**Who it is for**
An online toy brand wants a ready-built quadcopter in the shape of a dragonfly, with a guard round its rotors. Buyers are beginners of 14 and up who fly indoors or on calm, dry days. Returns in this class come from parcel damage, lost propellers and owners who fit spares wrongly.

**Business**
- 100,000 a year.
- Sells at $39. The craft, without its controller, should leave the factory for $10 or less.
- The maker is a toy moulder with hand assembly. Moulds should open straight, and only a few can have side cores. The benches have screwdrivers, glue and hand presses.

**Targets**
- Packs fully built in a tray of 390 x 390 x 105 mm.
- At most 160 g ready to fly.
- Rated 3.7 V and 18 W in hover, for 0.11 hour (6.6 minutes).
- On a full charge, thrust at least 1.5 times the weight, for flips.
- Answers the brand's 2.4 GHz controller at 30 m.
- Drifts into a wall at 1 m/s without anything touching the blades.
- Stands on carpet with its body at least 20 mm off the floor, and takes a flat landing at 10 g.
- Survives a 1 m drop in its box.

**Ownership**
- The battery comes out without tools. It charges outside the craft, on the brand's USB lead, which ends in a two-pin BT2.0 socket.
- Propellers, guard and landing gear can be replaced with a small cross-head screwdriver, and it must be plain which propeller goes where.
- The pilot can tell nose from tail in the air, also at dusk.
- Dry use only, but carpet fluff and grit must not jam it.

## Design

## What has to be lifted, and what hits it

I set a mass budget of 122 g. Adding up the pieces gives about 137 g, so I size everything at 137 g, or 1.34 N. Thrust of 1.5 times the weight then means 0.50 N a rotor.

The other loads follow. A wall at 1 m/s brings 0.5 x 0.137 x 1² = 69 mJ. A flat landing at 10 g puts 13.4 N on the legs.

## Large slow propellers, so geared motors

Hover power falls as the swept area grows, so I fill the tray with propeller. The blades are 135 mm across on a square of 176 mm, which leaves 41 mm between neighbouring discs. Propellers of 65 mm would sweep 23% of the area and need about twice the ideal power for the same lift. That goes far beyond the 18 W rating.

Each rotor needs 4.1 mN m in hover. The price rules out brushless motors with their controllers, so I take brushed coreless motors of 8.5 x 20 mm, which give 0.69 mN m an ampere above 0.15 A. Driving the propeller directly, each would draw 4.1 / 0.69 + 0.15 = 6.1 A, or 24 A for four. A 650 mAh cell rated 25 C gives 16 A.

One spur stage of 9 to 60 teeth cuts this to 1.13 A a motor. A pinion of 11 teeth would leave it at 1.35 A, and four motors would then take 20 W, over the 18 W rating.

On a full cell each rotor should reach 0.525 N at 5,550 rpm and 1.7 A: 2.7 V goes into speed, and 1.5 V is lost as 1.7 A meets 0.9 ohm in motor, leads and shared cell. This is an estimate to be tested.

One diagonal turns each way so that the torques cancel, which calls for propellers of two hands. Small pips mark the clockwise ones and their arms.

## One rail round four rotors

Four closed rings of 84 mm radius would need 2.1 m of rail. One rail that follows the outer lobes and dips in between needs 1.27 m. At 3.3 mm round in PP that saves about 6.5 g, and it links the arms.

The rail measures 347 mm over all and clears the blade tips by nearly 15 mm. Three spokes a lobe sweep up under the blades. They stand on edge, 2.3 mm wide and 4.4 mm deep at the root, tapering to 2.4 mm. Four collars slip over round feet under the pods, with one screw each.

Heavier spokes would take a harder bump but cost climb. I drew the light guard, but its limit, given in the check, is too low.

## A gear mesh that mouldings can hold

Module 0.3 leaves little room for error, so one piece, the carrier, holds the motor and both bronze bushes. It is glass-filled nylon. Seats in the thin PP shell would soften and creep beside a motor that sheds 1.7² x 0.5 = 1.4 W at full throttle.

The centres stand at 10.4 mm, 0.05 wider than standard, and the teeth are thinned by 0.08 in all. This gives about 0.12 mm of backlash. With so small a pinion at most 1.2 pairs of teeth are in mesh on average, against 1.3 with 11 teeth, so noise and wear are to be tested. Crush ribs take up the scatter of the bought parts.

The acetal wheel is pressed on a knurled stainless shaft, and its hub carries the lift against the lower bush. When the lift is gone the shaft sinks onto a web in the pod's foot, with 0.4 mm of end play in all. The web also takes the push when a propeller is fitted.

A propeller that is only pressed on gets lost in a crash. Mine slips over a flat on the shaft and is locked by a 1.2 mm cross screw. Holes in the pod's foot let grit fall from the gears.

## A thin hull that gives

The shells, pod covers, legs, guard and propellers are PP. The same walls in ABS would weigh 1.05 / 0.90, or 17%, more, and PP springs back after a knock. The shells' walls are 0.8 mm.

The lower shell carries everything. The upper shell has the back, fin and arms; separate covers close the motor pods, so a drive can be reached without opening the hull, though its plug sits on the board inside. A tongue of the upper shell runs on under each cover, and two ribs in the lower shell cross the same seam. They keep the arm from hinging there.

The canopy is ABS, because the polycarbonate eye is cemented into it and PP takes cement badly.

Eight screws each do two jobs: a leg's screw also joins the shells. Likewise a guard's screw also clamps the pod cover and carrier.

## Battery, door and legs

The cell measures 8 x 25 x 43 mm. It lies in a belly bay with 9.2 mm of height, enough for 15% of swelling, over a strap at the front and a hinged door behind. A screwed door would need a tool. A loose snap-in lid would get lost, so this one hangs on a bar in two saddles and closes with a spring latch. A foam pad holds the cell up. The craft's BT2.0 socket hangs on a pigtail and lifts out for unplugging.

The legs put the arms' undersides 46 mm above the floor. The lowest point of the belly, the hinge's hook, is 25 mm up.

At 10 g each leg takes about 3.4 N, 23 mm beyond the end of its pad: 3.4 x 23 / 6.6 mm³ = 12 MPa, well under the 30 MPa or so at which PP yields.

## Current, radio and light

Full throttle draws 4 x 1.7 = 6.8 A through a 10 A fuse. The board sits level at the centre with gyro, radio, controller and four motor switches. The controller holds a blocked motor to 3 A and all four together to 7.3 A, because the battery's plug lies beside the cell and is rated 9 A. The slide switch cuts only the logic, so it can be small; pull-down resistors then hold the motors off.

The aerial is 30 mm of wire, a quarter wave at 2.4 GHz. Motor and lamp leads run through forks in the arms and end in plugs, and none crosses a moving joint.

Orange propellers at the nose and green ones at the tail show the heading by day. At dusk a lamp behind the eye marks the nose from ahead and above, with one more under each arm. Those four are alike.

## Moulds that open straight

At 100,000 a year all plastic pieces are injection moulded. Strap, catch and hook are formed through windows above them, so the lower shell needs no side core. Only the propellers' moulds have one, for the cross screw. The shaft is cut and formed from wire, knurled, drilled and ground. The foam is die-cut. Motors, pinions, bushes, cell, switch, plugs, lamps and screws are bought.

## From drive to propeller

Each drive is built on the bench: wheel on shaft, bushes in carrier, shaft up through them, motor in from above. Motors, lamps, cell and board must come with their leads soldered on, as the benches have no irons. Lenses and drives go into the lower shell, then the board and its plugs. The upper shell with its canopy closes over them, followed by knob, pod covers, cell, door, legs, guard and propellers.

Propellers, legs and guard come off with cross-head screws. With the guard off, each pod cover and drive is held by one screw, so the craft should not be flown bare. Some owners will, so the leaflet must tell them to put the guard's four screws back. These grip the same bosses without it, and their tips end level with the pod's top.

## Check against the brief

**Tray:** met, 347 x 347 x 93 mm in 390 x 390 x 105 mm. **Mass:** met by the sum of pieces, 137 g against 160 g, though over my own budget. **Thrust:** 4 x 0.525 / 1.34 = 1.57 on a full cell, to be tested; it falls to 1.3 at 3.7 V, so flips belong early in the flight. The craft may weigh 137 x 1.57 / 1.5 = 143 g, so the deeper spokes may add 6 g at most.

**Hover power:** not shown yet. By estimate four motors take 4 x (1.2 x 9/11 + 0.15) x 3.7 = 17 W, against 18 W. Lamps, board and deeper spokes eat into the last watt, so hover power is still to be measured. **Flight time:** with lamps and board the craft draws 4.5 + 0.1 = 4.6 A, which gives 0.65 / 4.6 = 0.14 hour to empty, against 0.11. That leaves about a fifth for climbing, for the low-voltage stop and for what the heavier spokes cost, and is to be tested.

**Wall at 1 m/s:** missed. I estimate that about 20 mJ, or 0.54 m/s, bends a spoke into the blades. The guard fends off light touches only. Its spokes must be deepened until they take all 69 mJ short of the blades; the depth is to be worked out and tried at 1 m/s, and adds weight.

**Floor clearance:** met, 25 mm on a hard floor against 20 mm, so the feet may sink 5 mm into a carpet. **Landing at 10 g:** the leg holds by calculation; the whole craft is to be tested. **Boxed drop, radio range, fluff and grit:** to be tested.

**Battery:** met, no tools, and its plug fits the brand's lead. The plug is rated 9 A. With 11 teeth the motors would draw 8.8 A and leave it almost nothing spare; with 9 they draw 6.8 A, and the controller caps them at 7.3 A. **Spares:** met for the tools, with screws. Either hand of propeller still fits any shaft, so whether the small pips make it plain which goes where is to be tested. **Nose from tail:** met by colour in daylight, but missed at dusk from below, where the eye's lamp is hidden and the arms' lamps look the same. The front two must get another colour than the rear two, and then be tested at dusk.

**Cost:** not costed, so the $10 is still open; parts, moulding and assembly must be priced before release. Brushed motors, straight-opening moulds and shared screws serve it.

**Volume:** moulds for every plastic piece suit 100,000 a year.

**Not yet in the model below:**
- Deeper spokes: they hold up release.
- Arm lamps in two colours, front and rear: so do these.

design.py (build123d, millimetres) builds the pieces and their assembly, and ends with product, the parts list, where each made piece names the folder of its shop programs. Its other words: bodies: what moves as one, the first standing still; joins: how the copies of a body hold; joints: a tree, each at 0 in the pose drawn; after: joints that move first; holds_by: the pair that keeps a setting, or hand, or load; lifted: off the floor for this move; stops: copies that meet at the end of a range; couples: gears, screws, belts and cables; cables: drawn only; order: each copy with the way it comes from, and how far; show: about six seconds of the product at work; limbs: a latch, tab or flap that bends as part of its piece; yearly: how many are made in a year; spec: the ratings, loads, sizes and flows of such a product; turn: leaves its place by turning; drives: what moves each axis; balances: it walks, flies, swims or balances. Part 1 of 2:

FILE: design.py
"""Toy quadcopter: a dragonfly body, four geared rotors and one guard rail round all of them."""
import math
from functools import cache

from build123d import *


# Layout. The nose points to -y. Heights count from the seam between the shells.
SEAM_Z = 50
ROTOR_XY = 88
ARM_R = ROTOR_XY * math.sqrt(2)
ROTORS = ("front left", "front right", "rear right", "rear left")
ARM_ANGLES = (315, 225, 135, 45)
BLADE_ANGLES = (37, 127, 46, 137)
SPINS = (1, -1, 1, -1)  # 1 is anticlockwise from above; one diagonal is of the other hand so that the torques cancel
WALL, CANOPY_WALL = 0.8, 0.9
DRAFT = 0.6
PLAY, SLIP = 0.1, 0.4  # a close gap, and the play across a pilot that meets its hole in another moulding
LEAD_IN = 0.3  # the chamfer on pilots and their holes
SPRUE_HOLE, BACK_SPRUE_Y, ROOF_SPRUE_Y = 3.5, 0, -4.5  # each shell's sprue is drilled out, under the canopy and over the cell

# Hull: the rim's half outline from nose to tail; a dome is (height, y of its top, fullness, last latitude)
HULL_RIM = ((0, -76), (9, -73.5), (18, -66), (26, -55), (30.5, -40), (31, -25), (29.5, -9), (27.5, 8), (27, 25), (24.5, 42), (18, 54), (9, 60), (0, 61))
BACK = (37.5, -20, 0.7, 87)
BELLY = (-15, 0, 0.4, 74)
RIM_LATITUDE = 4
TAIL_RIM = ((0, 40), (3, 42.5), (5.2, 49), (6, 58), (5.2, 67), (3, 73.5), (0, 76))
TAIL_TOP = (7, 58, 0.8, 70)
TAIL_KEEL = (-5, 58, 0.8, 70)
FIN_ROWS = ((-2, 40, 71, 4.4), (5, 41, 70.8, 4.25), (12, 42, 70.5, 4.1), (24, 47, 69.5, 3.7), (34, 54, 68.5, 3.1), (40, 59, 67, 2.4), (42.5, 62, 65.5, 1.4))  # z, front, back, half width
FIN_BLEND = 2
EAR_OUT, EAR_X, EAR_Y, EAR_W, EAR_L, EAR_UP, EAR_DOWN = 33.5, 31, 10.5, 11, 9.5, 5, 1.4

# Canopy and eye
CANOPY_EDGE = ((0, 36.5), (4.5, 34.5), (7, 27), (7.4, 10), (7.5, -12), (7.7, -29), (10.2, -42), (14, -53), (20, -63), (28, -72))
CANOPY_WINDOW = ((5.5, -35), (8.3, -42), (11.8, -53), (15.8, -62), (20, -69), (20, -85))
CANOPY_SILL = 5
NOSE_HOOK_Y, NOSE_HOOK_W, NOSE_HOOK_T = -74.2, 2, 1.2
SEGMENT_YS = (-29.5, -14, 0, 15, 32)
SEGMENT_R, SEGMENT_RISE = 20, 1.6
CANOPY_SCREW_YS, CANOPY_BOSS_L = (-22, 23.5), 4.6
EYE = ((5, -42), (6.5, -50), (6.5, -57.5), (3, -61.5))
EYE_FRAME, EYE_RECESS = 1.1, 0.4
EYE_FLANGE, EYE_LAMP_Y, EYE_LAMP_Z = 1.3, -50, 26

# Arms; places along an arm count from the centre
ARM_ROOT, ARM_TIP = (15, 12.4, 7.6), (114, 8.7, 5.4)  # place, half width, height
ARM_ARCH = ((1, 0), (0.93, 0.38), (0.68, 0.74), (0.3, 0.95), (0, 1))
SPINE_W, SPINE_H = 4.4, 0.5
ARM_SEAM, SEAM_GAP, ROOT_BLEND = 89.5, 0.15, 3.5
TONGUE_W, TONGUE_END = 9.4, 104.5
ARM_DEPTH, ARM_EDGE_R, ARM_DRAFT = 4, 2.4, 4
ARM_SCREW_R = 85
LIP_R, LIP_L, LIP_H = 64, 4, 1.6
RIB_RS, RIB_Y, RIB_H, RIB_T = (74, 84, 98, 106), 5.6, 3, 0.75
LENS_R, LENS_L, LENS_W, LENS_PROUD, LENS_T, LAMP_Z = 73, 11, 6, 1.7, 1.1, -0.1
FLOOR = WALL - ARM_DEPTH
FORK_T, FORK_H, FORK_PRONG, FORK_PAST_LEG, FORK_R = 1, 3, 0.9, 6, 92  # forks that hold the leads
MOTOR_LEAD_Y, LAMP_LEAD_Y, LEAD_Z, LEAD_SIDES = 4.3, -3.8, -1.4, (-1, 1, -1, 1)
PIP_D, PIP_H, PIP_X, PIP_R = 1.6, 0.4, 6, 106  # pips tell the clockwise propellers and their arms

# Thread-forming screws and their bosses
SCREW_D, PILOT_D, CLEAR_D, HEAD_ROOM, HEAD_DEPTH = 1.7, 1.3, 2.1, 3.8, 1.6
BOSS_D, SOCKET_D, SPIGOT_H = 3.6, 5.5, 1.5
SHOULDER_D = 5
HEAD_SEAT = HEAD_DEPTH - ARM_DEPTH
BOSS_SEAT = HEAD_SEAT + 1

# Pods; x counts outward from the rotor's axis
POD_L, POD_W, POD_TIP_R, POD_H, POD_EDGE_R = 36, 23, 7, 4, 2
TURRET_D, TURRET_H, TURRET_BLEND, VENT_W, VENT_Z = 12.3, 23.5, 1, 1.8, 12
DUCT_W, DUCT_OUT = 5.6, 7.9
FOOT_D, FOOT_H, FOOT_HOLE = 15.5, 21.5, 11
POD_SCREW_XS, POD_SEATS = (12.4, -24.5), (FLOOR, BOSS_SEAT)

# Drives
MODULE, PINION_TEETH, WHEEL_TEETH = 0.3, 9, 60  # standard teeth: 3.3 and 18.6 over the tips
PINION_THINNING, WHEEL_THINNING = 0.02, 0.06  # together the backlash
MESH_ROOM = 0.05  # on the centre distance, for the scatter of the moulded carrier and wheel
GEAR_CENTRES = MODULE * (PINION_TEETH + WHEEL_TEETH) / 2 + MESH_ROOM
RATIO = WHEEL_TEETH / PINION_TEETH
WHEEL_Z, WHEEL_FACE, WHEEL_HUB_D, WHEEL_HUB_L, WHEEL_BORE = -2, 2, 4.2, 4.3, 2
WHEEL_WEB_D, WHEEL_HOLE_D, WHEEL_HOLE_R, WHEEL_HOLES = 15.2, 3, 4.9, 6
PINION_Z, PINION_L = -2.5, 3
MOTOR_D, MOTOR_L, MOTOR_SHAFT_D, MOTOR_SHAFT_L = 8.5, 20, 1, 5  # 8520 coreless motor
TERMINAL_X, TERMINAL_Y = -2.5, 0.7
PLATE_Z, PLATE_T, DECK_T, DECK_W, MOTOR_GRIP = 0.5, 1, 1.6, 8.6, 6
MOTOR_Z, DECK_Z = PLATE_Z + PLATE_T, PLATE_Z + DECK_T
CUP_D, KEEL_T, KEEL_Z, GUIDE_OUT, GUIDE_Z = MOTOR_D + 1.8, 1.6, 3, 6.7, 13
BUSH_D, BUSH_BORE, BUSH_L, TUBE_D, TUBE_TOP = 4, 2, 2, 5.6, 17.5
SHAFT_D, SHAFT_L, SHAFT_Z, KNURL_D, KNURL_L = 1.96, 35, -4.5, 2.12, 4.5
SEAT_ROOM, CRUSH_RIB_D, BUSH_CRUSH, MOTOR_CRUSH, END_GAP = 0.2, 0.8, 0.05, 0.08, 0.2  # the ribs' interference is small, for glass-filled nylon
CROSS_Z, CROSS_SCREW_D, CROSS_PILOT_D, CROSS_FLAT, CROSS_SEAT_D = 26, 1.2, 0.96, 2.3, 2.8
KEY_Y, KEY_Z = 0.6, 24  # the shaft's flat and its shoulder
REST_Z, REST_L, REST_T = SHAFT_Z - END_GAP, 3, 1
HUB_Z = TUBE_TOP + 2 * END_GAP

# Propellers
PROP_D, PROP_TOP, HUB_D = 135, 31.5, 5.4
BLADE_PLAN = ((0, -6.8), (5.5, -6.6), (12.5, -11.5), (PROP_D / 2, -5), (PROP_D / 2, 4.8), (12, 7))
BLADE_ROWS = ((10, 12, 0.5, 1.2), (20, 20, 1.2, 1.1), (30, 22, 1.5, 1), (40, 20, 1.5, 0.95),
              (50, 18, 1.45, 0.9), (60, 16, 1.4, 0.85), (70, 14, 1.3, 0.8))  # radius, pitch angle, drop of the middle, thickness
CAMBER_R, BLADE_REACH, BLADE_EDGE_R = 40, 13, 0.3

# Guard
LOBE_R, RAIL_D, RAIL_Z = 84, 3.3, 34
SPOKE_W, SPOKE_ROOT, SPOKE_NECK = 2.3, 4.4, 2.4  # they stand on edge, and are deepest at the root
SPOKE_SECTION = ((0, -1), (0.6, -0.88), (0.92, -0.5), (1, 0), (0.92, 0.5), (0.6, 0.88), (0, 1))
SPOKE_FAN, SPOKE_KNEE, SPOKE_END = 50, 22, 82.2
SPOKE_FLARE_L, SPOKE_PAD = 3.5, (7, 2.2)
COLLAR_D, COLLAR_BORE, COLLAR_H, LUG_D = 18.2, FOOT_D + 0.3, SPOKE_ROOT + 0.2, 6.4
SPOKE_Z = -ARM_DEPTH - COLLAR_H / 2
GUARD_SEAT = -ARM_DEPTH - 1.8

# Legs
LEG_RS = (57, 57, 47, 47)
LEG_W, LEG_T = 5.2, 3.2
LEG_PAD, PEG_D, PEG_X = 4.5, 1.8, -4.3
LEG_STEEP, LEG_ANKLE, LEG_TOE, LEG_BEND_R, LEG_SHIN_R = 78, 50, 55, 5, 55

# Cell, bay and door
CELL_W, CELL_L, CELL_T, CELL_Y = 25, 43, 8, -18  # 802540 pouch cell with its protection board
CELL_ROOM, STOP_GAP, STOP_W, STOP_H = 9.2, 0.8, 8, 4.2  # over the strap, for a cell that has swollen by 15%
ROOF_WINDOW, ROOF_WINDOW_Y, ROOF_RIB_W = (10.4, 20), 12, 2
BAY_W, BAY_FRONT, BAY_BACK, BAY_MOUTH, BAY_WALL = 26.2, CELL_Y - 0.3, 46, -21, 1
STRAP_L, CELL_TILT = 7, 12
DOOR_T, DOOR_LAP, NECK_T, NECK_W, SKID_X, SKID_T, SKID_H = 1, 1, 1.3, 16, 9.6, 1, 2.4
BAY_ROOF = BAY_MOUTH + DOOR_T + CELL_ROOM
CELL_Z = BAY_ROOF - CELL_T
FOAM_SIZE, FOAM_CORNER_R, FOAM_Y = (18, 16, 3), 2, 8
HINGE_Y, HINGE_D, HINGE_PLAY, SADDLE_W, SADDLE_LEG, DOOR_SWING = -21.8, 2.4, 0.15, 1.6, 1.1, 188
HINGE_Z = BAY_MOUTH - DOOR_T / 2
SADDLE_X = NECK_W / 2 + 2 * HINGE_PLAY + SADDLE_W / 2
HOOK_W, HOOK_T, HOOK_SNAP, HOOK_NOSE, HOOK_RAMP, HOOK_SWING = 6, 1.4, 0.8, 1.9, 1.35, 7
HOOK_BARB = HINGE_D / 2 + 2 * HINGE_PLAY  # it reaches past the bar's axis wherever the bar lies in its saddles
HOOK_ROOM, BAR_FLAT = HOOK_W + 1, HOOK_BARB - HOOK_SNAP
HOOK_Y, HOOK_Z = HINGE_Y - HINGE_D / 2 - HINGE_PLAY, HINGE_Z - HINGE_D / 2 - PLAY / 2
LATCH_W, LATCH_T, LATCH_TOP, LATCH_BITE, CATCH_Z = 9, 1.4, -9.5, 0.8, BAY_MOUTH + 1.2
LATCH_ROOT, LATCH_SWING, TAB_W, TAB_H, TAB_TRAVEL = BAY_BACK - 7.5, 7, 15, 2, 1.9
PIGTAIL_WINDOW, PIGTAIL_X, PIGTAIL_Y, PIGTAIL_FORK_Y, CELL_PLUG_Y = (6.2, 7.4), -9.7, 42, 36.3, 35.7
VENT_Y, VENT_L, VENT_PITCH, VENT_COUNT = -36, 20, 4.4, 5

# Flight board
BOARD_W, BOARD_FRONT, BOARD_BACK, BOARD_T, BOARD_Z = 36, -18, 34, 0.8, -4.5
BOARD_HOLES = [(x, y) for y in (-7, 30) for x in (10, -10)]
BOARD_HOLE_D, BOARD_CORNER_R = 2.1, 1.5
SWITCH_X, SWITCH_Y, SWITCH_SIZE, SWITCH_TRAVEL, LEVER_W, LEVER_L = 24.5, -8, (4.4, 8.6, 4.4), 2, 1.5, 7  # SK12D07 slide switch
LEVER_Z = BOARD_Z - SWITCH_SIZE[2] / 2
SLOT_L, SLOT_H = LEVER_W + SWITCH_TRAVEL + 1, LEVER_W + 0.7
KNOB_X, KNOB_SIZE = 29.5, (3, 6.5, 3.5)
POWER_PLUG = (2.5, 7.5, 3.8, 6, 0.7, 8.1)  # pitch, length, width, height, contact and mated height of a JST EH two-pin header
LAMP_PLUG = (1.25, 4.3, 3.2, 4.2, 0.5, 5.3)  # the same of a 1.25 mm header
BULLET_PLUG = (2, 5.9, 4.5, 6, 1, 10.5)  # the same of a BT2.0 socket
PLUG_GRIP = 0.03
MOTOR_SOCKETS = ((13, -14, 180), (-13, -14, 0), (-14.5, 22.7, 90), (14.5, 22.7, 90))  # x, y, angle; at angle 0 the plus pole lies toward -x
LAMP_SOCKETS = ((15.3, -7.5, 90), (-15.3, -7.5, 90), (-15.3, 15.5, 90), (15.3, 15.5, 90), (0, -15, 0))
CELL_PAD_Y = 30.5
AERIAL_X, AERIAL_Y, AERIAL_D, AERIAL_L, AERIAL_LEAN = -16.3, 7, 0.8, 30, 35
LAMP_D, LAMP_FLANGE, LAMP_LEG, LAMP_PITCH = 3, 1, 4, 2.5  # 3 mm LED
LAMP_WIRE, MOTOR_WIRE, CELL_WIRE = 0.6, 0.8, 1.3  # 30, 28 and 22 AWG
WIRE_GRIP = 0.1  # by which a fork is narrower than its pair of leads

LOW = (Align.CENTER, Align.CENTER, Align.MIN)
HIGH = (Align.CENTER, Align.CENTER, Align.MAX)


def sin(angle):
    return math.sin(math.radians(angle))


def cos(angle):
    return math.cos(math.radians(angle))


def tan(angle):
    return math.tan(math.radians(angle))


def on_arm(k, r=0, across=0, z=0):
    """A place on arm k, with x pointing outward."""
    return Rot(0, 0, ARM_ANGLES[k]) * Pos(r, across, z)


def on_arms(r=0):
    return [on_arm(k, r) for k in range(4)]


def leg_places():
    return [on_arm(k, r) for k, r in enumerate(LEG_RS)]


def both_sides(half):
    """A closed outline from its half at +x."""
    return [*half, *((-x, y) for x, y in half[::-1] if x)]


def post(d, tip, root, draft=DRAFT):
    """A round along z, d across at its tip, that widens by the draft toward its root."""
    length = abs(root - tip)
    return Solid.make_cone(d / 2, d / 2 + length * tan(draft), length, Plane((0, 0, tip), z_dir=(0, 0, root - tip)))


def rod(d, z0, z1):
    return Solid.make_cylinder(d / 2, z1 - z0, Plane((0, 0, z0)))


def pilot(d, tip, root, lead_in=LEAD_IN):
    """A post with a chamfer at its tip."""
    way = math.copysign(1, root - tip)
    with BuildPart() as pin:
        add(post(d, tip, root))
        chamfer(pin.edges().filter_by(GeomType.CIRCLE).sort_by(Axis.Z, reverse=way < 0)[0], lead_in)
    return pin.part.solid()


def countersink(d, z, way):
    """The lead-in of a hole whose mouth is at z and that runs up (1) or down (-1) from there."""
    return Solid.make_cone(d / 2 + LEAD_IN, d / 2 - PLAY, LEAD_IN + PLAY, Plane((0, 0, z), z_dir=(0, 0, way)))


def block(width, y0, y1, tip, root, draft=DRAFT):
    """A block about x = 0 that has these sizes at its tip and widens by the draft toward its root."""
    rims = [Wire.make_polygon([(x, y, z) for x, y in both_sides([(width / 2 + g, y0 - g), (width / 2 + g, y1 + g)])])
            for z, g in ((tip, 0), (root, abs(root - tip) * tan(draft)))]
    return Solid.make_loft(rims, ruled=True)


def loop(points, z):
    return Wire([Edge.make_spline([Vector(x, y, z) for x, y in points], periodic=True, parameters=list(range(len(points) + 1)))])


def grown(outline, grow):
    """An anticlockwise outline, moved outward."""
    points = [Vector(p) for p in outline]
    normals = [(b - a).normalized().cross(Vector(0, 0, 1)) for a, b in zip(points[-1:] + points, points[1:] + points[:1])]
    return [((p + n * grow).X, (p + n * grow).Y) for p, n in zip(points, normals)]


@cache
def dome(rim, shape, grow=0):
    """A dome on a rim at the seam, lofted through ever smaller copies of the rim. It runs a little past the seam."""
    height, top_y, fullness, last = shape
    outline, rings = grown(both_sides(rim), grow), []
    for k in range(-1, 12):
        latitude = RIM_LATITUDE + (last - RIM_LATITUDE) * k / 11
        rise = (sin(latitude) - sin(RIM_LATITUDE)) / (sin(last) - sin(RIM_LATITUDE))
        size = (cos(latitude) / cos(RIM_LATITUDE)) ** fullness
        rings.append(loop([(x * size, top_y + (y - top_y) * size) for x, y in outline], math.copysign(abs(height) + grow, height) * rise))
    return Solid.make_loft(rings)


def back(grow=0):
    return dome(HULL_RIM, BACK, grow)


def back_height(y):
    """Height of the back along the middle line."""
    height, top_y, fullness, last = BACK
    size = (y - top_y) / (HULL_RIM[-1 if y > top_y else 0][1] - top_y)
    latitude = min(math.degrees(math.acos(cos(RIM_LATITUDE) * size ** (1 / fullness))), last)
    return height * (sin(latitude) - sin(RIM_LATITUDE)) / (sin(last) - sin(RIM_LATITUDE))


def fin(grow=0):
    """The tail fin; its hollow stops short of the tip."""
    rings = []
    for z, front, rear, half in FIN_ROWS[:-1] if grow else FIN_ROWS:
        outline = ((0, -1), (0.75, -0.93), (0.98, -0.6), (1, 0), (0.93, 0.6), (0.65, 0.93), (0, 1))
        rings.append(loop([(u * (half + grow), (front + rear) / 2 + v * ((rear - front) / 2 + 1.2 * grow)) for u, v in both_sides(outline)], z + grow))
    return Solid.make_loft(rings)


def arm_size(r):
    """Half width and height of an arm."""
    share = (r - ARM_ROOT[0]) / (ARM_TIP[0] - ARM_ROOT[0])
    return [a + (b - a) * share for a, b in zip(ARM_ROOT[1:], ARM_TIP[1:])]


def arm_top(start, end, grow=0):
    """The arched top of an arm along +x. It runs a little past the seam."""
    arches = []
    for r in (start, end):
        half, height = (size + grow for size in arm_size(r))
        points = both_sides([(half + 0.1, -2), *((u * half, v * height) for u, v in ARM_ARCH)])
        arch = Edge.make_spline([Vector(r, y, z) for y, z in points], parameters=[0, 2, 4.4, 7.8, 11.8, 14.8, 17.8, 21.8, 25.2, 27.6, 29.6])
        arches.append(Wire([arch, Edge.make_line(arch @ 1, arch @ 0)]))
    return Solid.make_loft(arches, ruled=True)


def arm_spine(start, end, grow=0):
    """The flat rib along the top of an arm; with a negative grow, the groove under it."""
    profile = both_sides([(SPINE_W / 2 + 1 + 0.6 * grow, grow - 0.7), (SPINE_W / 2 + 0.6 * grow, SPINE_H + grow)])
    return Solid.make_loft([Wire.make_polygon([(r, y, arm_size(r)[1] + z) for y, z in profile]) for r in (start, end)], ruled=True)


def tray(plan, height, edge_r, grow):
    """A drafted pad on a plan at the seam, with a rounded edge; a negative height hangs below the seam."""
    way = math.copysign(1, height)
    with BuildPart() as pad:
        with BuildSketch():
            add(plan)
            if grow:
                offset(amount=grow, kind=Kind.INTERSECTION)
        extrude(amount=abs(height) + grow, dir=(0, 0, 1), taper=ARM_DRAFT)
        fillet(pad.edges().group_by(Axis.Z)[-1], edge_r + grow)
    return pad.part.solid() if way > 0 else pad.part.solid().mirror(Plane.XY)


def pod_plan():
    """An oval of four arcs."""
    tip_x, slack = POD_L / 2 - POD_TIP_R, POD_W / 2 - POD_TIP_R
    centre = (tip_x ** 2 - slack ** 2) / (2 * slack)
    reach = POD_TIP_R / math.hypot(tip_x, centre)
    x, y = tip_x * (1 + reach), centre * reach
    with BuildSketch() as plan:
        with BuildLine():
            for way in (1, -1):
                ThreePointArc((way * x, -way * y), (way * POD_L / 2, 0), (way * x, way * y))
                ThreePointArc((way * x, way * y), (0, way * POD_W / 2), (-way * x, way * y))
        make_face()
    return plan.face()


def arm_plan():
    ends = (ARM_ROOT[0], ARM_R - GEAR_CENTRES + 4)
    return Face(Wire.make_polygon([(r, side * arm_size(r)[0]) for r, side in ((ends[0], -1), (ends[1], -1), (ends[1], 1), (ends[0], 1))]))


def arm_roots(body):
    """The edges along which the arms meet the hull."""
    hull = body.faces().filter_by(GeomType.BSPLINE).sort_by(SortBy.AREA)[-1]
    boxes = [(edge, edge.bounding_box()) for edge in hull.edges()]
    return [edge for edge, box in boxes if abs(box.center().X) > 5 and 0.2 < abs(box.center().Z) < 9 and abs(box.center().Z + 1.5) > 0.01]


def fin_root(body):
    """The edges along which the fin meets the back."""
    hull = body.faces().filter_by(GeomType.BSPLINE).sort_by(SortBy.AREA)[-1]
    blade = body.faces().filter_by(GeomType.BSPLINE).sort_by(Axis.Y)[-1]
    return [edge for edge in blade.edges() if edge in hull.edges()]


def ears(height, grow=0):
    """The screw ears on both flanks."""
    with BuildSketch() as plan:
        RectangleRounded(EAR_W, EAR_L, 2)
    ear = tray(plan.face(), height, 1.1, grow)
    return [Pos(side * (EAR_OUT - EAR_W / 2), EAR_Y) * ear for side in (1, -1)]


# ---------------------------------------------------------------- upper shell, canopy and eye

@cache
def upper_body(grow=0):
    """Back, tail, fin and arms as one solid; with a negative grow, the room in them."""
    with BuildPart() as body:
        add(back(grow))
        with Locations(on_arms()):
            add(arm_top(ARM_ROOT[0], ARM_SEAM + (2 if grow else 0), grow))
        split(bisect_by=Plane.XY.offset(-1.5))
        fillet(arm_roots(body.part), ROOT_BLEND - grow)
        add(fin(grow))
        split(bisect_by=Plane.XY.offset(-1))
        fillet(fin_root(body.part), FIN_BLEND - grow)
        add(dome(TAIL_RIM, TAIL_TOP, grow))
        split(bisect_by=Plane.XY)
        add(ears(EAR_UP, grow))
    return body.part


def canopy_seats():
    """Where the canopy's bosses stand in the shell: y and height."""
    return [(y, back_height(y) - CANOPY_BOSS_L) for y in CANOPY_SCREW_YS]


def canopy_window():
    """The opening that the canopy's nose covers."""
    with BuildPart() as window:
        with BuildSketch(Plane.XY.offset(CANOPY_SILL)):
            Polygon(*both_sides(CANOPY_WINDOW)[::-1], align=None)
        extrude(amount=BACK[0], taper=-DRAFT)
    return window.part


def switch_slot():
    """The slot in the left flank that the switch's lever drops into."""
    return Pos(KNOB_X - 1, SWITCH_Y) * block(6, -SLOT_L / 2, SLOT_L / 2, LEVER_Z - SLOT_H / 2, 1)


def arm_tongue():
    # the arm's roof steps down and runs on under the pod cover, whose boss passes through it; it carries the arm's top across the seam
    step, root = -WALL - PLAY, ARM_SCREW_R + 0.5
    with BuildPart() as tongue:
        add([arm_top(root, ARM_SEAM, -WALL / 2), arm_top(ARM_SEAM - 1, TONGUE_END + 1, step)])
        add(arm_top(root - 1, TONGUE_END + 2, step - WALL), mode=Mode.SUBTRACT)
        with BuildSketch(Plane.XY.offset(1)) as plan:
            with Locations((root - 1, 0)):
                Rectangle(TONGUE_END - root + 1, TONGUE_W, align=(Align.MIN, Align.CENTER))
            fillet(plan.vertices().group_by(Axis.X)[-1], 3)
            with Locations((ARM_R + POD_SCREW_XS[1], 0)):
                Circle((SHOULDER_D + SLIP) / 2, mode=Mode.SUBTRACT)
        extrude(amount=ARM_ROOT[2], mode=Mode.INTERSECT)
    return tongue.part


def make_upper_shell(sprue_drilled=True):
    with BuildPart() as room:
        add(upper_body(-WALL))
        with Locations(on_arms()):
            add(arm_spine(ARM_ROOT[0] + 5, ARM_SCREW_R, -WALL))
        for y, z in canopy_seats():  # cups for the canopy's bosses
            with Locations((0, y)):
                add(post(SOCKET_D, z - WALL, BACK[0] + 1), mode=Mode.SUBTRACT)
    with BuildPart() as shell:
        add(upper_body())
        with Locations(on_arms()):
            add(arm_spine(ARM_ROOT[0] + 5, ARM_SEAM))
        add(room.part, mode=Mode.SUBTRACT)
        add(canopy_window(), mode=Mode.SUBTRACT)
        with Locations(on_arms()):
            add(arm_tongue())
        if sprue_drilled:
            add(Pos(0, BACK_SPRUE_Y) * rod(SPRUE_HOLE, BACK[0] / 2, BACK[0]), mode=Mode.SUBTRACT)
        for y, z in canopy_seats():
            with Locations((0, y)):
                add([post(BOSS_D + SLIP, z, BACK[0] + 1), rod(CLEAR_D, z - 2, z + 1)], mode=Mode.SUBTRACT)
        # screw bosses that enter the lower shell's sockets, and posts that hold the arm lenses down
        bosses = [(on_arm(k, r), arm_size(r)[1], seat) for k in range(4) for r, seat in ((LEG_RS[k], FLOOR), (ARM_SCREW_R, BOSS_SEAT))]
        add([place * pilot(BOSS_D, seat, top + SPINE_H - WALL / 2, 0.5) for place, top, seat in bosses])
        add([place * post(PILOT_D - PLAY, top + SPINE_H - WALL - PLAY, seat) for place, top, seat in bosses], mode=Mode.SUBTRACT)
        for r in (LENS_R - LENS_L / 2 - 0.5, LENS_R + LENS_L / 2 + 0.5):
            with Locations(on_arms(r)):
                add(post(1.4, FLOOR + LENS_T, arm_size(r)[1] + SPINE_H - WALL / 2))
        with Locations((EAR_X, EAR_Y), (-EAR_X, EAR_Y)):
            add(post(BOSS_D, 0, EAR_UP - WALL / 2))
            add(rod(PILOT_D, 0, EAR_UP - WALL), mode=Mode.SUBTRACT)
        with BuildPart() as shutter:  # it closes the slot above the switch's lever
            add(Pos(KNOB_X - 0.65, SWITCH_Y) * block(WALL, (SLIP - SLOT_L) / 2, (SLOT_L - SLIP) / 2, LEVER_Z + SLOT_H / 2, 0.3))
            chamfer(shutter.edges().group_by(Axis.Z)[0].filter_by(Axis.X), 0.6)
    return shell.part


def segments(grow=0):
    """The four swellings of the back: barrels that lie along it."""
    barrels = []
    for y0, y1 in zip(SEGMENT_YS, SEGMENT_YS[1:]):
        a, b = (Vector(0, y, back_height(y) + PLAY + CANOPY_WALL) for y in (y0, y1))
        along = (b - a).normalized()
        up = Vector(1, 0, 0).cross(along)
        half, r = (b - a).length / 2 - 1.6 + 0.4 * grow, SEGMENT_R + grow
        with BuildPart() as barrel:
            with BuildSketch(Plane((a + b) / 2 - up * (SEGMENT_R - SEGMENT_RISE), x_dir=along, z_dir=(-1, 0, 0))):
                with BuildLine():
                    ThreePointArc((-half, r - 0.5), (0, r), (half, r - 0.5))
                    Polyline((half, r - 0.5), (half + 2.5, r - 3.2), (half + 2.5, 0), (-half - 2.5, 0), (-half - 2.5, r - 3.2), (-half, r - 0.5))
                make_face()
            revolve(axis=Axis((a + b) / 2 - up * (SEGMENT_R - SEGMENT_RISE), along))
        barrels.append(barrel.part.solid())
    return barrels


def eye_prism(grow=0):
    with BuildPart() as prism:
        with BuildSketch(Plane.XY.offset(15)) as plan:
            Polygon(*grown(both_sides(EYE)[::-1], grow), align=None)
            fillet(plan.vertices(), 1.5 + grow)
        extrude(amount=BACK[0])
    return prism.part


def make_canopy():
    with BuildPart() as hook:  # it reaches down behind the shell's sill and keeps the nose from lifting
        add(block(NOSE_HOOK_W, NOSE_HOOK_Y, NOSE_HOOK_Y + NOSE_HOOK_T, CANOPY_SILL / 2, BACK[0] / 2))
        add(block(NOSE_HOOK_T, HULL_RIM[0][1], NOSE_HOOK_Y + NOSE_HOOK_T / 2, CANOPY_SILL + SLIP, BACK[0] / 2))
        add(back(PLAY + CANOPY_WALL / 3), mode=Mode.INTERSECT)
    with BuildPart() as bosses:  # screw bosses whose roots end inside the sloping wall
        for y, z in canopy_seats():
            with Locations((0, y)):
                add(pilot(BOSS_D, z, z + CANOPY_BOSS_L + SEGMENT_RISE + CANOPY_WALL, 0.5))
                add(rod(PILOT_D, z, z + CANOPY_BOSS_L + 0.5), mode=Mode.SUBTRACT)
        add(segments(-CANOPY_WALL / 3), mode=Mode.INTERSECT)
    with BuildPart() as canopy:
        add(back(PLAY + CANOPY_WALL))
        add(segments())
        with BuildSketch():
            with BuildLine():
                Spline(*[(-x, y) for x, y in CANOPY_EDGE[:0:-1]], *CANOPY_EDGE)
                x, y = CANOPY_EDGE[-1]
                Polyline((x, y), (x, y - 15), (-x, y - 15), (-x, y))
            make_face()
        extrude(amount=BACK[0] + 10, dir=(0, 0, 1), mode=Mode.INTERSECT)
        add(back(PLAY), mode=Mode.SUBTRACT)
        add(segments(-CANOPY_WALL), mode=Mode.SUBTRACT)
        add(eye_prism(), mode=Mode.SUBTRACT)
        add([hook.part, bosses.part])
    return canopy.part


def make_eye():
    with BuildPart() as flange:
        add(back(PLAY / 2))
        add(eye_prism(EYE_FLANGE), mode=Mode.INTERSECT)
    with BuildPart() as holder:  # for a 3 mm LED
        add(Pos(0, EYE_LAMP_Y) * post(LAMP_D + 1.5 * PLAY + 2 * LENS_T, EYE_LAMP_Z, BACK[0]))
        add(back(-LENS_T / 2), mode=Mode.INTERSECT)
    with BuildPart() as pane:  # it lies sunk in a narrow frame
        add(eye_prism(-EYE_FRAME))
        add(back(CANOPY_WALL - PLAY - EYE_RECESS), mode=Mode.SUBTRACT)
    with BuildPart() as eye:
        add(back(CANOPY_WALL - PLAY))
        add(eye_prism(-PLAY), mode=Mode.INTERSECT)
        add(flange.part)
        add([back(-LENS_T), pane.part], mode=Mode.SUBTRACT)
        add(holder.part)
        add(Pos(0, EYE_LAMP_Y) * rod(LAMP_D + 1.5 * PLAY, EYE_LAMP_Z, EYE_LAMP_Z + 4.6), mode=Mode.SUBTRACT)
    return eye.part


# ---------------------------------------------------------------- lower shell, door, lenses and legs

def foot(grow=0):
    """The cup under a pod that the guard's collar slips over."""
    with BuildPart() as cup:
        add(post(FOOT_D + 2 * grow - 2 * FOOT_H * tan(DRAFT), -FOOT_H - grow, -1))
        fillet(cup.edges().sort_by(Axis.Z)[0], 1.3 + grow)
    return cup.part


@cache
def lower_body(grow=0):
    """Belly, keel, arms, pods and feet as one solid; with a negative grow, the room in them."""
    with BuildPart() as limb:
        add(tray(arm_plan(), -ARM_DEPTH, ARM_EDGE_R, grow))
        with Locations((ARM_R, 0)):
            add(tray(pod_plan(), -ARM_DEPTH, ARM_EDGE_R, grow))
            add(foot(grow))
    with BuildPart() as body:
        add(dome(HULL_RIM, BELLY, grow))
        split(bisect_by=Plane.XY, keep=Keep.BOTTOM)
        with Locations(on_arms()):
            add(limb.part)
        fillet(arm_roots(body.part), ROOT_BLEND - grow)
        add(dome(TAIL_RIM, TAIL_KEEL, grow))
        split(bisect_by=Plane.XY, keep=Keep.BOTTOM)
    return body.part


def bay(grow=0):
    """The room for the cell, open below."""
    lean = (BAY_ROOF - BAY_MOUTH) * tan(DRAFT)
    return block(BAY_W + 2 * grow, BAY_FRONT - grow, BAY_BACK - lean + grow, BAY_ROOF + grow, BAY_MOUTH)


def bay_windows():
    """Openings through which the core forms the strap, the latch's catch and the barb of the hinge's hook."""
    lean = (BAY_ROOF - BAY_MOUTH) * tan(DRAFT)
    return [block(BAY_W + 2 * lean, BAY_FRONT - lean, BAY_FRONT + STRAP_L, BAY_MOUTH + DOOR_T, BAY_ROOF + 2),
            block(LATCH_W + 1.2, LATCH_ROOT - 0.5, BAY_BACK + 1.6, CATCH_Z, BAY_ROOF + 2),
            block(HOOK_W + 0.4, HOOK_Y, HINGE_Y + 1, HOOK_Z, BAY_ROOF + 2)]


def strap_lead_in():
    """What a chamfer takes off the edge that the cell slides in over."""
    y, z = BAY_FRONT + STRAP_L, BAY_MOUTH + DOOR_T
    with BuildPart() as wedge:
        with BuildSketch(Plane.YZ):
            Polygon((y - 2, z), (y, z - DOOR_T / 2), (y, z), align=None)
        extrude(amount=BAY_W / 2 + 0.05, both=True)
    return wedge.part


def sunk_screws():
    """Screws whose heads lie flush in the arms: one for the upper shell and one for the pod cover."""
    return on_arms(ARM_SCREW_R) + on_arms(ARM_R + POD_SCREW_XS[1])


def arm_rib():
    # two of these carry an arm across the seam between the upper shell and the pod cover
    start, rise, fall, end = RIB_RS
    with BuildPart() as rib:
        with BuildSketch(Plane.XZ):
            Polygon((start, FLOOR - WALL / 2), (end, FLOOR - WALL / 2), (fall, RIB_H), (rise, RIB_H), align=None)
        extrude(amount=RIB_T, both=True)
        add(block(2 * ARM_R, -RIB_T / 2, RIB_T / 2, RIB_H + PLAY, -ARM_DEPTH), mode=Mode.INTERSECT)
    return rib.part


def hinge_saddle():
    # a fork that hangs from the belly, leans on the bay's front wall, and takes one end of the door's bar
    root, rear, tip = BELLY[0] + WALL / 2, BAY_FRONT - BAY_WALL / 2, HINGE_Z - HINGE_D / 2 - LEAD_IN
    gap = HINGE_D / 2 + HINGE_PLAY
    half = gap + SADDLE_LEG
    with BuildPart() as saddle:
        with BuildSketch(Plane.YZ) as fork:
            Polygon((HINGE_Y - half, tip), (HINGE_Y + half, tip), (HINGE_Y + half, BAY_MOUTH), (rear, BAY_MOUTH + WALL), (rear, root), (HINGE_Y - half - 0.6, root), align=None)
            with Locations((HINGE_Y, HINGE_Z)):
                Circle(gap, mode=Mode.SUBTRACT)
                Rectangle(2 * gap, HINGE_D, align=(Align.CENTER, Align.MAX), mode=Mode.SUBTRACT)
            chamfer(fork.vertices().group_by(Axis.Y)[0].sort_by(Axis.X)[1:3], LEAD_IN)
        extrude(amount=SADDLE_W, both=True)
        add(block(SADDLE_W, HINGE_Y - 2 * half, 0, tip - PLAY, 0), mode=Mode.INTERSECT)
    return saddle.part


def hinge_hook():
    # it snaps under the middle of the door's bar, which lies square on the barb and so can't wedge it open; a box inside the belly stiffens its root
    root, front, tip, barb = BELLY[0] + WALL / 2, HOOK_Y - HOOK_T, HOOK_Z - HOOK_NOSE, HOOK_Y + HINGE_PLAY + HOOK_BARB
    with BuildPart() as hook:
        with BuildSketch(Plane.YZ):
            Polygon((front, tip), (barb - HOOK_RAMP, tip), (barb, HOOK_Z - 0.4), (barb, HOOK_Z), (HOOK_Y, HOOK_Z), (HOOK_Y, root), (front - 0.3, root), align=None)
        extrude(amount=HOOK_W, both=True)
        add(block(HOOK_W, 2 * front, 0, tip - PLAY, 0), mode=Mode.INTERSECT)
        add(block(HOOK_W + 0.6 + 2 * WALL, front + 0.3, BAY_FRONT - BAY_WALL / 2, root + 3, root))
    return hook.part


def lead_fork(wire):
    """Two prongs on z = 0 that grip a pair of leads which runs along x."""
    half = wire - WIRE_GRIP / 2
    with BuildPart() as fork:
        with BuildSketch(Plane.YZ) as prongs:
            with Locations((0, -WALL / 2)):
                Rectangle(2 * (half + FORK_PRONG), FORK_H + WALL / 2, align=(Align.CENTER, Align.MIN))
            Rectangle(2 * half, FORK_H, align=(Align.CENTER, Align.MIN), mode=Mode.SUBTRACT)
            chamfer(prongs.vertices().group_by(Axis.Y)[-1].sort_by(Axis.X)[1:3], LEAD_IN)
        extrude(amount=FORK_T / 2, both=True)
    return fork.part


def arm_lip():
    """It stands on the wall at +y, and leads the upper shell's wall down."""
    wall = arm_size(LIP_R + LIP_L / 2)[0] - WALL
    face = wall - 0.25
    with BuildPart() as lip:
        with BuildSketch(Plane.YZ.offset(LIP_R)):
            Polygon((face - WALL, FLOOR), (wall + 0.4, FLOOR + 0.6), (wall + 0.45, 0), (face, 0), (face, LIP_H / 3), (face - LEAD_IN, LIP_H), (face - WALL + 0.05, LIP_H), align=None)
        extrude(amount=LIP_L / 2, both=True)
    return lip.part


def shaft_rest():
    # a web across the foot; the rotor's shaft stands on it while the propeller goes on
    floor = WALL - FOOT_H
    with BuildPart() as rest:
        with BuildSketch(Plane.XZ):
            Polygon(*both_sides([(FOOT_HOLE / 2 + 0.5, floor - WALL / 2), (FOOT_HOLE / 2 + 0.5, floor), (REST_L / 2, floor + 5), (REST_L / 2 - 0.2, REST_Z)]), align=None)
        extrude(amount=REST_T, both=True)
        add(block(FOOT_D, -REST_T / 2, REST_T / 2, REST_Z + PLAY, -FOOT_H), mode=Mode.INTERSECT)
    return rest.part


def make_lower_shell(sprue_drilled=True):
    strap_back, stop_y, roof_top = BAY_FRONT + STRAP_L, CELL_Y + CELL_L + STOP_GAP, BAY_ROOF + BAY_WALL
    rib, lip, rest, motor_fork, lamp_fork = arm_rib(), arm_lip(), shaft_rest(), lead_fork(MOTOR_WIRE), lead_fork(LAMP_WIRE)
    with BuildPart() as strap:
        with Locations((0, strap_back, BAY_MOUTH)):
            Box(BAY_W + 1, STRAP_L + 0.5, DOOR_T, align=(Align.CENTER, Align.MAX, Align.MIN))
    with BuildPart() as grit_holes:  # they let grit fall from the gears
        add(rod(FOOT_HOLE, -FOOT_H, WALL - FOOT_H))
        Box(FOOT_D, 2 * REST_T, 3 * FOOT_H, mode=Mode.SUBTRACT)
    with BuildPart() as shell:
        add(lower_body())
        add(ears(-EAR_DOWN))
        add(lower_body(-WALL), mode=Mode.SUBTRACT)
        # cell bay with its strap, catch and hinge
        add(bay(BAY_WALL))
        add(block(LATCH_W + 5, BAY_BACK, BAY_BACK + 2.6, BAY_MOUTH, BAY_ROOF - 1))
        add(bay(), mode=Mode.SUBTRACT)
        add([strap.part, hinge_hook()])
        with GridLocations(2 * SADDLE_X, 0, 2, 1):
            add(hinge_saddle())
        add([*bay_windows(), strap_lead_in()], mode=Mode.SUBTRACT)
        with BuildSketch(Plane.XY.offset(BAY_ROOF)):
            with Locations((PIGTAIL_X, PIGTAIL_Y)):
                RectangleRounded(*PIGTAIL_WINDOW, 1)  # the board's socket is fed through it
            with Locations((0, ROOF_WINDOW_Y)), GridLocations(ROOF_WINDOW[0] + ROOF_RIB_W, 0, 2, 1):
                RectangleRounded(*ROOF_WINDOW, 2)  # they let the cell's heat out
            if sprue_drilled:
                with Locations((0, ROOF_SPRUE_Y)):
                    Circle(SPRUE_HOLE / 2)
        extrude(amount=BAY_WALL, mode=Mode.SUBTRACT)
        with GridLocations(BAY_W + BAY_WALL / 2 - STOP_W, 0, 2, 1):  # broad stops behind the cell
            add(block(STOP_W, stop_y, stop_y + WALL, BAY_ROOF - STOP_H, BAY_ROOF + BAY_WALL / 2))
        add(Pos(0, PIGTAIL_FORK_Y, roof_top) * Rot(0, 0, 90) * lead_fork(CELL_WIRE))
        with BuildSketch(Plane.XY.offset(BELLY[0] - 1)):  # air slots ahead of the bay
            with Locations((0, VENT_Y)), GridLocations(VENT_PITCH, 0, VENT_COUNT, 1):
                SlotOverall(VENT_L, VENT_PITCH / 2, rotation=90)
        extrude(amount=3, mode=Mode.SUBTRACT)
        with Locations(BOARD_HOLES):  # board posts
            add(post(BOSS_D, BOARD_Z, BAY_ROOF + BAY_WALL / 2))
            add(rod(PILOT_D, BOARD_Z - 5, BOARD_Z), mode=Mode.SUBTRACT)
        add(switch_slot(), mode=Mode.SUBTRACT)
        # sockets for the upper shell's bosses, pilots for the carriers, lips, ribs, forks and rests
        bosses, holes = [], []
        for k in range(4):
            for r, seat in ((LEG_RS[k], FLOOR), (ARM_SCREW_R, BOSS_SEAT)):
                bosses.append(on_arm(k, r) * rod(SOCKET_D, FLOOR - WALL / 2, seat + SPIGOT_H))
                holes += [on_arm(k, r) * hole for hole in (rod(BOSS_D + SLIP, seat, 1), rod(CLEAR_D, -ARM_DEPTH, 1), countersink(BOSS_D + SLIP, seat + SPIGOT_H, -1))]
            for x, seat in zip(POD_SCREW_XS, POD_SEATS):
                bosses += [on_arm(k, ARM_R + x) * boss for boss in (rod(SOCKET_D, FLOOR - WALL / 2, seat), pilot(BOSS_D, seat + SPIGOT_H - END_GAP, FLOOR - WALL / 2))]
                holes.append(on_arm(k, ARM_R + x) * rod(CLEAR_D, -ARM_DEPTH, 1))
            bosses += [on_arm(k) * lip, on_arm(k) * lip.mirror(Plane.XZ), on_arm(k, 0, RIB_Y) * rib, on_arm(k, 0, -RIB_Y) * rib, on_arm(k, ARM_R) * rest]
            bosses += [on_arm(k, r, LEAD_SIDES[k] * MOTOR_LEAD_Y, FLOOR) * motor_fork for r in (LEG_RS[k] + FORK_PAST_LEG, FORK_R)]
            bosses.append(on_arm(k, LEG_RS[k] + FORK_PAST_LEG, LEAD_SIDES[k] * LAMP_LEAD_Y, FLOOR) * lamp_fork)
            if SPINS[k] < 0:
                bosses.append(on_arm(k, PIP_R) * rod(PIP_D, -ARM_DEPTH - PIP_H, -ARM_DEPTH))
            holes += [on_arm(k, LEG_RS[k] + PEG_X) * hole for hole in (rod(PEG_D + 3 * PLAY, -ARM_DEPTH, FLOOR), countersink(PEG_D + 3 * PLAY, -ARM_DEPTH, 1))]
            holes.append(on_arm(k, ARM_R - GEAR_CENTRES) * rod(2, -ARM_DEPTH, FLOOR))  # room for the motor's shaft
            holes.append(on_arm(k, ARM_R) * grit_holes.part)
        add(bosses)
        add(holes + [place * rod(HEAD_ROOM, -ARM_DEPTH, HEAD_SEAT) for place in sunk_screws()], mode=Mode.SUBTRACT)
        with BuildSketch(Plane.XY.offset(FLOOR)):
            with Locations(on_arms(LENS_R)):
                SlotOverall(LENS_L + 2 * PLAY, LENS_W + 2 * PLAY)
        extrude(amount=-WALL, mode=Mode.SUBTRACT)
        with Locations((EAR_X, EAR_Y), (-EAR_X, EAR_Y)):
            add(rod(CLEAR_D, -EAR_DOWN, 0), mode=Mode.SUBTRACT)
    return shell.part


def latch_sides():
    """The drafted slab that the latch lies in."""
    return block(LATCH_W, BAY_BACK - 10, BAY_BACK + 4, LATCH_TOP + 1, BAY_MOUTH - 4)


def make_door():
    # a plate on two skids, which stiffen it and shield the latch's tab; two arms carry its hinge bar; the hairpin latch's tab stops on the plate before it is overbent
    half, under, front, root = BAY_W / 2 + DOOR_LAP, BAY_MOUTH - DOOR_T, BAY_FRONT + STRAP_L - DOOR_LAP, LATCH_ROOT
    rear, knee, tip, hook, crown = BAY_BACK + DOOR_LAP, BAY_BACK - 0.3, under - TAB_H, CATCH_Z + END_GAP, LATCH_TOP - LATCH_T
    with BuildPart() as latch:
        with BuildSketch(Plane.YZ) as hairpin:
            Polygon((root, under), (root + LATCH_T, under), (root + 0.7 + LATCH_T, crown), (knee - 2 - LATCH_T, crown), (knee - LATCH_T, BAY_MOUTH), (knee - LATCH_T, tip), (knee, tip),
                    (knee, hook), (BAY_BACK + LATCH_BITE, hook), (BAY_BACK + LATCH_BITE, hook + 0.5), (knee - 0.7, hook + 3.4), (knee - 2.15, LATCH_TOP), (root + 0.75, LATCH_TOP), align=None)
            fillet(hairpin.vertices().group_by(Axis.Y)[-1], 1.4)
            fillet(hairpin.vertices().filter_by_position(Axis.Y, crown - 0.01, crown + 0.01), 0.6)
        extrude(amount=LATCH_W, both=True)
        add(latch_sides(), mode=Mode.INTERSECT)
        with Locations((0, knee - LATCH_T / 2, tip)):
            Box(TAB_W, LATCH_T, BAY_MOUTH - END_GAP - tip, align=LOW)
    with BuildPart() as neck:
        with BuildSketch(Plane.YZ):
            top = BAY_MOUTH - 0.3
            Polygon((HINGE_Y, top - NECK_T), (front, top - NECK_T), (front + 5, under), (front + 5, top), (HINGE_Y, top), align=None)
        extrude(amount=NECK_W / 2, both=True)
        with Locations((0, HINGE_Y, HINGE_Z)):
            Box(HOOK_ROOM, 10, 2 * HINGE_D, mode=Mode.SUBTRACT)  # the shell's hook passes here
    with BuildPart() as bar:
        with Locations((0, HINGE_Y, HINGE_Z)):
            Cylinder(HINGE_D / 2, 2 * SADDLE_X + SADDLE_W + 1, rotation=(0, 90, 0))
        chamfer(bar.edges().filter_by(GeomType.CIRCLE), LEAD_IN)
        with Locations((0, HINGE_Y - HINGE_D / 2, HINGE_Z)):  # a flat on its front lets the hook's barb by as the door is snapped on
            Box(HOOK_ROOM, 2 * BAR_FLAT, HINGE_D, mode=Mode.SUBTRACT)
    with BuildPart() as skid:
        with BuildSketch(Plane.YZ) as runner:
            Polygon((front + 1, under), (front + 12, under - SKID_H), (rear - 1.5, under - SKID_H), (rear, under), align=None)
            fillet(runner.vertices().group_by(Axis.Y)[0], 1.5)
        extrude(amount=SKID_T / 2, both=True)
    with BuildPart() as door:
        with BuildSketch(Plane.XY.offset(under)) as plate:
            with Locations((0, front)):
                Rectangle(2 * half, rear - front, align=(Align.CENTER, Align.MIN))
            fillet(plate.vertices(), 1.5)
            for width, y in ((LATCH_W + 2.2, root + LATCH_T), (TAB_W + 2.2, knee - LATCH_T - TAB_TRAVEL)):
                with Locations((0, y)):
                    Rectangle(width, 10, align=(Align.CENTER, Align.MIN), mode=Mode.SUBTRACT)
        extrude(amount=DOOR_T)
        add([neck.part, bar.part, latch.part])
        with GridLocations(2 * SKID_X, 0, 2, 1):
            add(skid.part)
    return door.part


def make_foam():
    # stuck in the door, it holds a new or a swollen cell against the bay's roof; it is drawn before it is squeezed
    with BuildPart() as foam:
        with BuildSketch():
            RectangleRounded(*FOAM_SIZE[:2], FOAM_CORNER_R)
        extrude(amount=FOAM_SIZE[2])
    return foam.part


def make_arm_lens():
    # a clear blister that looks through the arm's floor and holds a 3 mm LED
    with BuildPart() as lens:
        with BuildSketch(Plane.XY.offset(FLOOR)):
            SlotOverall(LENS_L, LENS_W)
        extrude(amount=-WALL - LENS_PROUD)
        fillet(lens.edges().group_by(Axis.Z)[0], 1)
        with BuildSketch(Plane.XY.offset(FLOOR)):
            SlotOverall(LENS_L + 3, LENS_W + 2)
        extrude(amount=LENS_T)
        with BuildSketch(Plane.XY.offset(FLOOR + LENS_T)):
            SlotOverall(LENS_L - 2 * LENS_T - 0.4, LENS_W - 2 * LENS_T - 0.4)
        extrude(amount=-WALL - LENS_PROUD, taper=DRAFT, mode=Mode.SUBTRACT)
        add(post(LAMP_D + 1.5 * PLAY + 2 * LENS_T, LAMP_Z, -ARM_DEPTH - LENS_PROUD + LENS_T))
        add(rod(LAMP_D + 1.5 * PLAY, -ARM_DEPTH - LENS_PROUD + LENS_T, LAMP_Z), mode=Mode.SUBTRACT)
    return lens.part


def leg_path():
    """The middle line of a leg: pad, knee, shin and an upturned toe."""
    drop = SEAM_Z - ARM_DEPTH - LEG_T
    straight = (drop - LEG_BEND_R * (2 - cos(LEG_STEEP) - cos(LEG_ANKLE)) - LEG_SHIN_R * (cos(LEG_ANKLE) - cos(LEG_STEEP))) / sin(LEG_STEEP)
    with BuildLine(Plane.XZ) as path:
        last = Line((-LEG_PAD, -LEG_T / 2), (LEG_PAD, -LEG_T / 2))
        last = JernArc(last @ 1, last % 1, LEG_BEND_R, -LEG_STEEP)
        last = Line(last @ 1, last @ 1 + (last % 1) * straight)
        last = JernArc(last @ 1, last % 1, LEG_SHIN_R, LEG_STEEP - LEG_ANKLE)
        JernArc(last @ 1, last % 1, LEG_BEND_R, LEG_ANKLE + LEG_TOE)
    return path.wire()


def make_leg():
    path = leg_path()
    with BuildPart() as leg:
        with BuildSketch(Plane(path @ 0, x_dir=(0, 1, 0), z_dir=path % 0)):
            SlotOverall(LEG_W, LEG_T)
        sweep(path=path)
        for end, way in ((0, -1), (1, 1)):  # round ends
            across = Plane(path @ end, x_dir=(0, 1, 0), z_dir=(path % end) * way)
            with BuildSketch(across):
                SlotOverall(LEG_W, LEG_T)
                split(bisect_by=Plane.YZ)
            revolve(axis=Axis(across.origin, -across.y_dir), revolution_arc=180)
        with Locations((PEG_X, 0)):  # peg and screw hole
            add(pilot(PEG_D, 1.2, -0.5))
        add(rod(CLEAR_D, -LEG_T, 0), mode=Mode.SUBTRACT)
    return leg.part


def make_knob():
    with BuildPart() as knob:
        with BuildSketch():
            RectangleRounded(KNOB_SIZE[2], KNOB_SIZE[1], 0.8)
        extrude(amount=KNOB_SIZE[0])
        fillet(knob.edges().group_by(Axis.Z)[-1], 0.6)
        Box(LEVER_W + 1.5 * PLAY, LEVER_W + 1.5 * PLAY, SWITCH_X + LEVER_L - KNOB_X, align=LOW, mode=Mode.SUBTRACT)
    return knob.part


# ---------------------------------------------------------------- pods and drives

@cache
def cover_body(grow=0):
    """Pod, arm end, motor turret and lead duct as one solid; with a negative grow, the room in them."""
    with BuildPart() as turret:
        add(post(TURRET_D + 2 * grow, TURRET_H + grow, 0))
        fillet(turret.edges().sort_by(Axis.Z)[-1], 1.3 + grow)
    with BuildPart() as duct:
        for z in (0, TURRET_H + grow):
            out = grow - z * tan(DRAFT)
            with BuildSketch(Plane.XY.offset(z)):
                with Locations((-DUCT_OUT / 2 - 1, 0)):
                    RectangleRounded(DUCT_OUT - 1.6 + 2 * out, DUCT_W + 2 * out, 1.5 + grow)
        loft(ruled=True)
        fillet(duct.edges().group_by(Axis.Z)[-1], 1.1 + grow)
    with BuildPart() as body:
        add(Pos(-ARM_R, 0) * arm_top(ARM_SEAM + SEAM_GAP - (2 if grow else 0), ARM_R - GEAR_CENTRES, grow))
        split(bisect_by=Plane.XY)
        add(tray(pod_plan(), POD_H, POD_EDGE_R, grow))
        with Locations((-GEAR_CENTRES, 0)):
            add([turret.part, duct.part])
        if not grow:
            walls = body.faces().filter_by(lambda face: face.bounding_box().size.Z > TURRET_H / 2)
            fillet(walls.edges().filter_by(lambda edge: edge.bounding_box().max.Z < TURRET_H / 2), TURRET_BLEND)
    return body.part

def turret_vents():
    return [Pos(-GEAR_CENTRES, 0) * block(VENT_W, *sorted((side * 3, side * TURRET_D)), VENT_Z, TURRET_H + 1) for side in (1, -1)]


def make_pod_cover():
    with BuildPart() as cover:
        add(cover_body())
        add(Pos(-ARM_R, 0) * arm_spine(ARM_SEAM + SEAM_GAP, ARM_R - GEAR_CENTRES - 6.5))
        add(cover_body(-WALL), mode=Mode.SUBTRACT)
        add(turret_vents(), mode=Mode.SUBTRACT)
        add([rod(TUBE_D + 0.7, 0, POD_H + 1), countersink(TUBE_D + 0.7, POD_H - WALL, 1)], mode=Mode.SUBTRACT)
        with Locations((-GEAR_CENTRES, 0)):  # a pad that keeps the motor from lifting out, inside the circle of its terminals
            add(rod(1.6, MOTOR_Z + MOTOR_L + END_GAP, TURRET_H - WALL / 2))
        # bosses that pass through the carrier and clamp it
        tops = (POD_H, arm_size(ARM_R + POD_SCREW_XS[1])[1])
        for x, seat, top, hole_end in zip(POD_SCREW_XS, POD_SEATS, tops, (POD_H, tops[1] - WALL)):
            with Locations((x, 0)):
                add([pilot(SHOULDER_D, DECK_Z, top - WALL / 2, END_GAP), pilot(BOSS_D, seat + SPIGOT_H, DECK_Z)])
                add(rod(PILOT_D, seat, hole_end), mode=Mode.SUBTRACT)
    return cover.part


def ribbed_seat(d, crush, z0, z1, rib_z0, rib_z1):
    """The room for a round part of diameter d that is pressed in between three crush ribs."""
    with BuildPart() as seat:
        add(rod(d + SEAT_ROOM, z0, z1))
        with PolarLocations((d - crush + CRUSH_RIB_D) / 2, 3, 60):
            add(rod(CRUSH_RIB_D, rib_z0, rib_z1), mode=Mode.SUBTRACT)
    return seat.part


def make_carrier():
    # it holds the 8520 motor and both 2 x 4 x 2 bushes at the gears' centre distance; a thick deck and a keel keep the tube from rocking,
    # and a channel up the cup grips the motor's leads in line with the cover's duct
    cup_top, lead_in, slot = MOTOR_Z + MOTOR_GRIP, 0.4, 2 * MOTOR_WIRE - WIRE_GRIP
    rounds = ((POD_SCREW_XS[0], SOCKET_D + 0.3), (0, DECK_W), (-GEAR_CENTRES, CUP_D + 0.4), (POD_SCREW_XS[1], SOCKET_D + 0.3))
    with BuildPart() as carrier:
        with BuildSketch(Plane.XY.offset(PLATE_Z)):
            Polygon(*((x, d / 2) for x, d in rounds), *((x, -d / 2) for x, d in rounds[::-1]), align=None)
            for x, d in rounds:
                with Locations((x, 0)):
                    Circle(d / 2)
        extrude(amount=DECK_T)
        with Locations((CUP_D / 2 - GEAR_CENTRES - 0.5, 0, DECK_Z)):
            Box(POD_SCREW_XS[0] + GEAR_CENTRES - (CUP_D + SHOULDER_D) / 2, KEEL_T, KEEL_Z - DECK_Z, align=(Align.MIN, Align.CENTER, Align.MIN))
        add(pilot(TUBE_D, TUBE_TOP, DECK_Z, END_GAP))
        with Locations(Pos(-GEAR_CENTRES, 0) * Rot(0, 0, 90)):
            add(block(slot + 2 * WALL, MOTOR_D / 2 + SEAT_ROOM, GUIDE_OUT, GUIDE_Z, DECK_Z))
            add(block(slot - PLAY, CUP_D / 2 + PLAY, GUIDE_OUT + 1, DECK_Z, GUIDE_Z), mode=Mode.SUBTRACT)
        with Locations((-GEAR_CENTRES, 0)):
            add(post(CUP_D, cup_top, DECK_Z))
            add([ribbed_seat(MOTOR_D, MOTOR_CRUSH, MOTOR_Z, cup_top, MOTOR_Z, cup_top - 2 * lead_in), rod(4.8, 0, MOTOR_Z)], mode=Mode.SUBTRACT)
        for x, seat in zip(POD_SCREW_XS, POD_SEATS):
            with Locations((x, 0)):
                add(post(SOCKET_D, seat, PLATE_Z))
                add([post(BOSS_D + 3 * PLAY, seat, DECK_Z), countersink(BOSS_D + 3 * PLAY, seat, 1)], mode=Mode.SUBTRACT)
        add(post(BUSH_D - 1, TUBE_TOP, PLATE_Z), mode=Mode.SUBTRACT)
        add(ribbed_seat(BUSH_D, BUSH_CRUSH, PLATE_Z, PLATE_Z + BUSH_L, PLATE_Z + lead_in, PLATE_Z + BUSH_L), mode=Mode.SUBTRACT)
        add(ribbed_seat(BUSH_D, BUSH_CRUSH, TUBE_TOP - BUSH_L, TUBE_TOP, TUBE_TOP - BUSH_L, TUBE_TOP - lead_in), mode=Mode.SUBTRACT)
    return carrier.part


def gear_outline(teeth, thinning):
    """Standard involute spur teeth of 20 degrees, the first on +x."""
    pitch_r = MODULE * teeth / 2
    base_r, tip_r, root_r = pitch_r * cos(20), pitch_r + MODULE, pitch_r - 1.25 * MODULE
    involute = lambda r: math.tan(a := math.acos(min(base_r / r, 1))) - a
    half = lambda r: (MODULE * math.pi / 2 - thinning) / (2 * pitch_r) + involute(pitch_r) - involute(r)
    at = lambda r, angle: Vector(r * math.cos(angle), r * math.sin(angle))
    start, step, edges = max(base_r, root_r), 2 * math.pi / teeth, []
    flank = (start, (start + tip_r) / 2, tip_r)
    for a in (k * step for k in range(teeth)):
        edges.append(Edge.make_three_point_arc(*(at(r, a - half(r)) for r in flank)))
        edges.append(Edge.make_line(at(tip_r, a - half(tip_r)), at(tip_r, a + half(tip_r))))
        edges.append(Edge.make_three_point_arc(*(at(r, a + half(r)) for r in flank[::-1])))
        ends = at(start, a + half(start)), at(start, a + step - half(start))
        edges.append(Edge.make_three_point_arc(ends[0], at(root_r, a + step / 2), ends[1]))
    return Face(Wire(edges))


def make_wheel():
    # its hub carries the rotor's lift against the lower bush
    hub_top = PLATE_Z - END_GAP - WHEEL_Z
    with BuildPart() as wheel:
        extrude(gear_outline(WHEEL_TEETH, WHEEL_THINNING), WHEEL_FACE, dir=(0, 0, 1))
        with BuildSketch(Plane.XY.offset(WHEEL_FACE / 2)):
            Circle(WHEEL_WEB_D / 2)
        extrude(amount=WHEEL_FACE, mode=Mode.SUBTRACT)
        with PolarLocations(WHEEL_HOLE_R, WHEEL_HOLES):
            Cylinder(WHEEL_HOLE_D / 2, 2 * WHEEL_FACE, mode=Mode.SUBTRACT)
        add([rod(WHEEL_HUB_D, hub_top - WHEEL_HUB_L, WHEEL_FACE), rod(BUSH_D - 0.4, WHEEL_FACE, hub_top)])
        add(rod(WHEEL_BORE, hub_top - WHEEL_HUB_L, hub_top), mode=Mode.SUBTRACT)
        chamfer(wheel.edges().filter_by(GeomType.CIRCLE).group_by(Axis.Z)[0].sort_by(SortBy.RADIUS)[0], 0.3)
    return wheel.part


def make_pinion():
    # the stock brass pinion of 9 teeth and module 0.3; it comes pressed on the motor's 1 mm shaft
    with BuildPart() as pinion:
        extrude(gear_outline(PINION_TEETH, PINION_THINNING), PINION_L, dir=(0, 0, 1))
        add(rod(MOTOR_SHAFT_D, 0, PINION_L), mode=Mode.SUBTRACT)
    return pinion.part
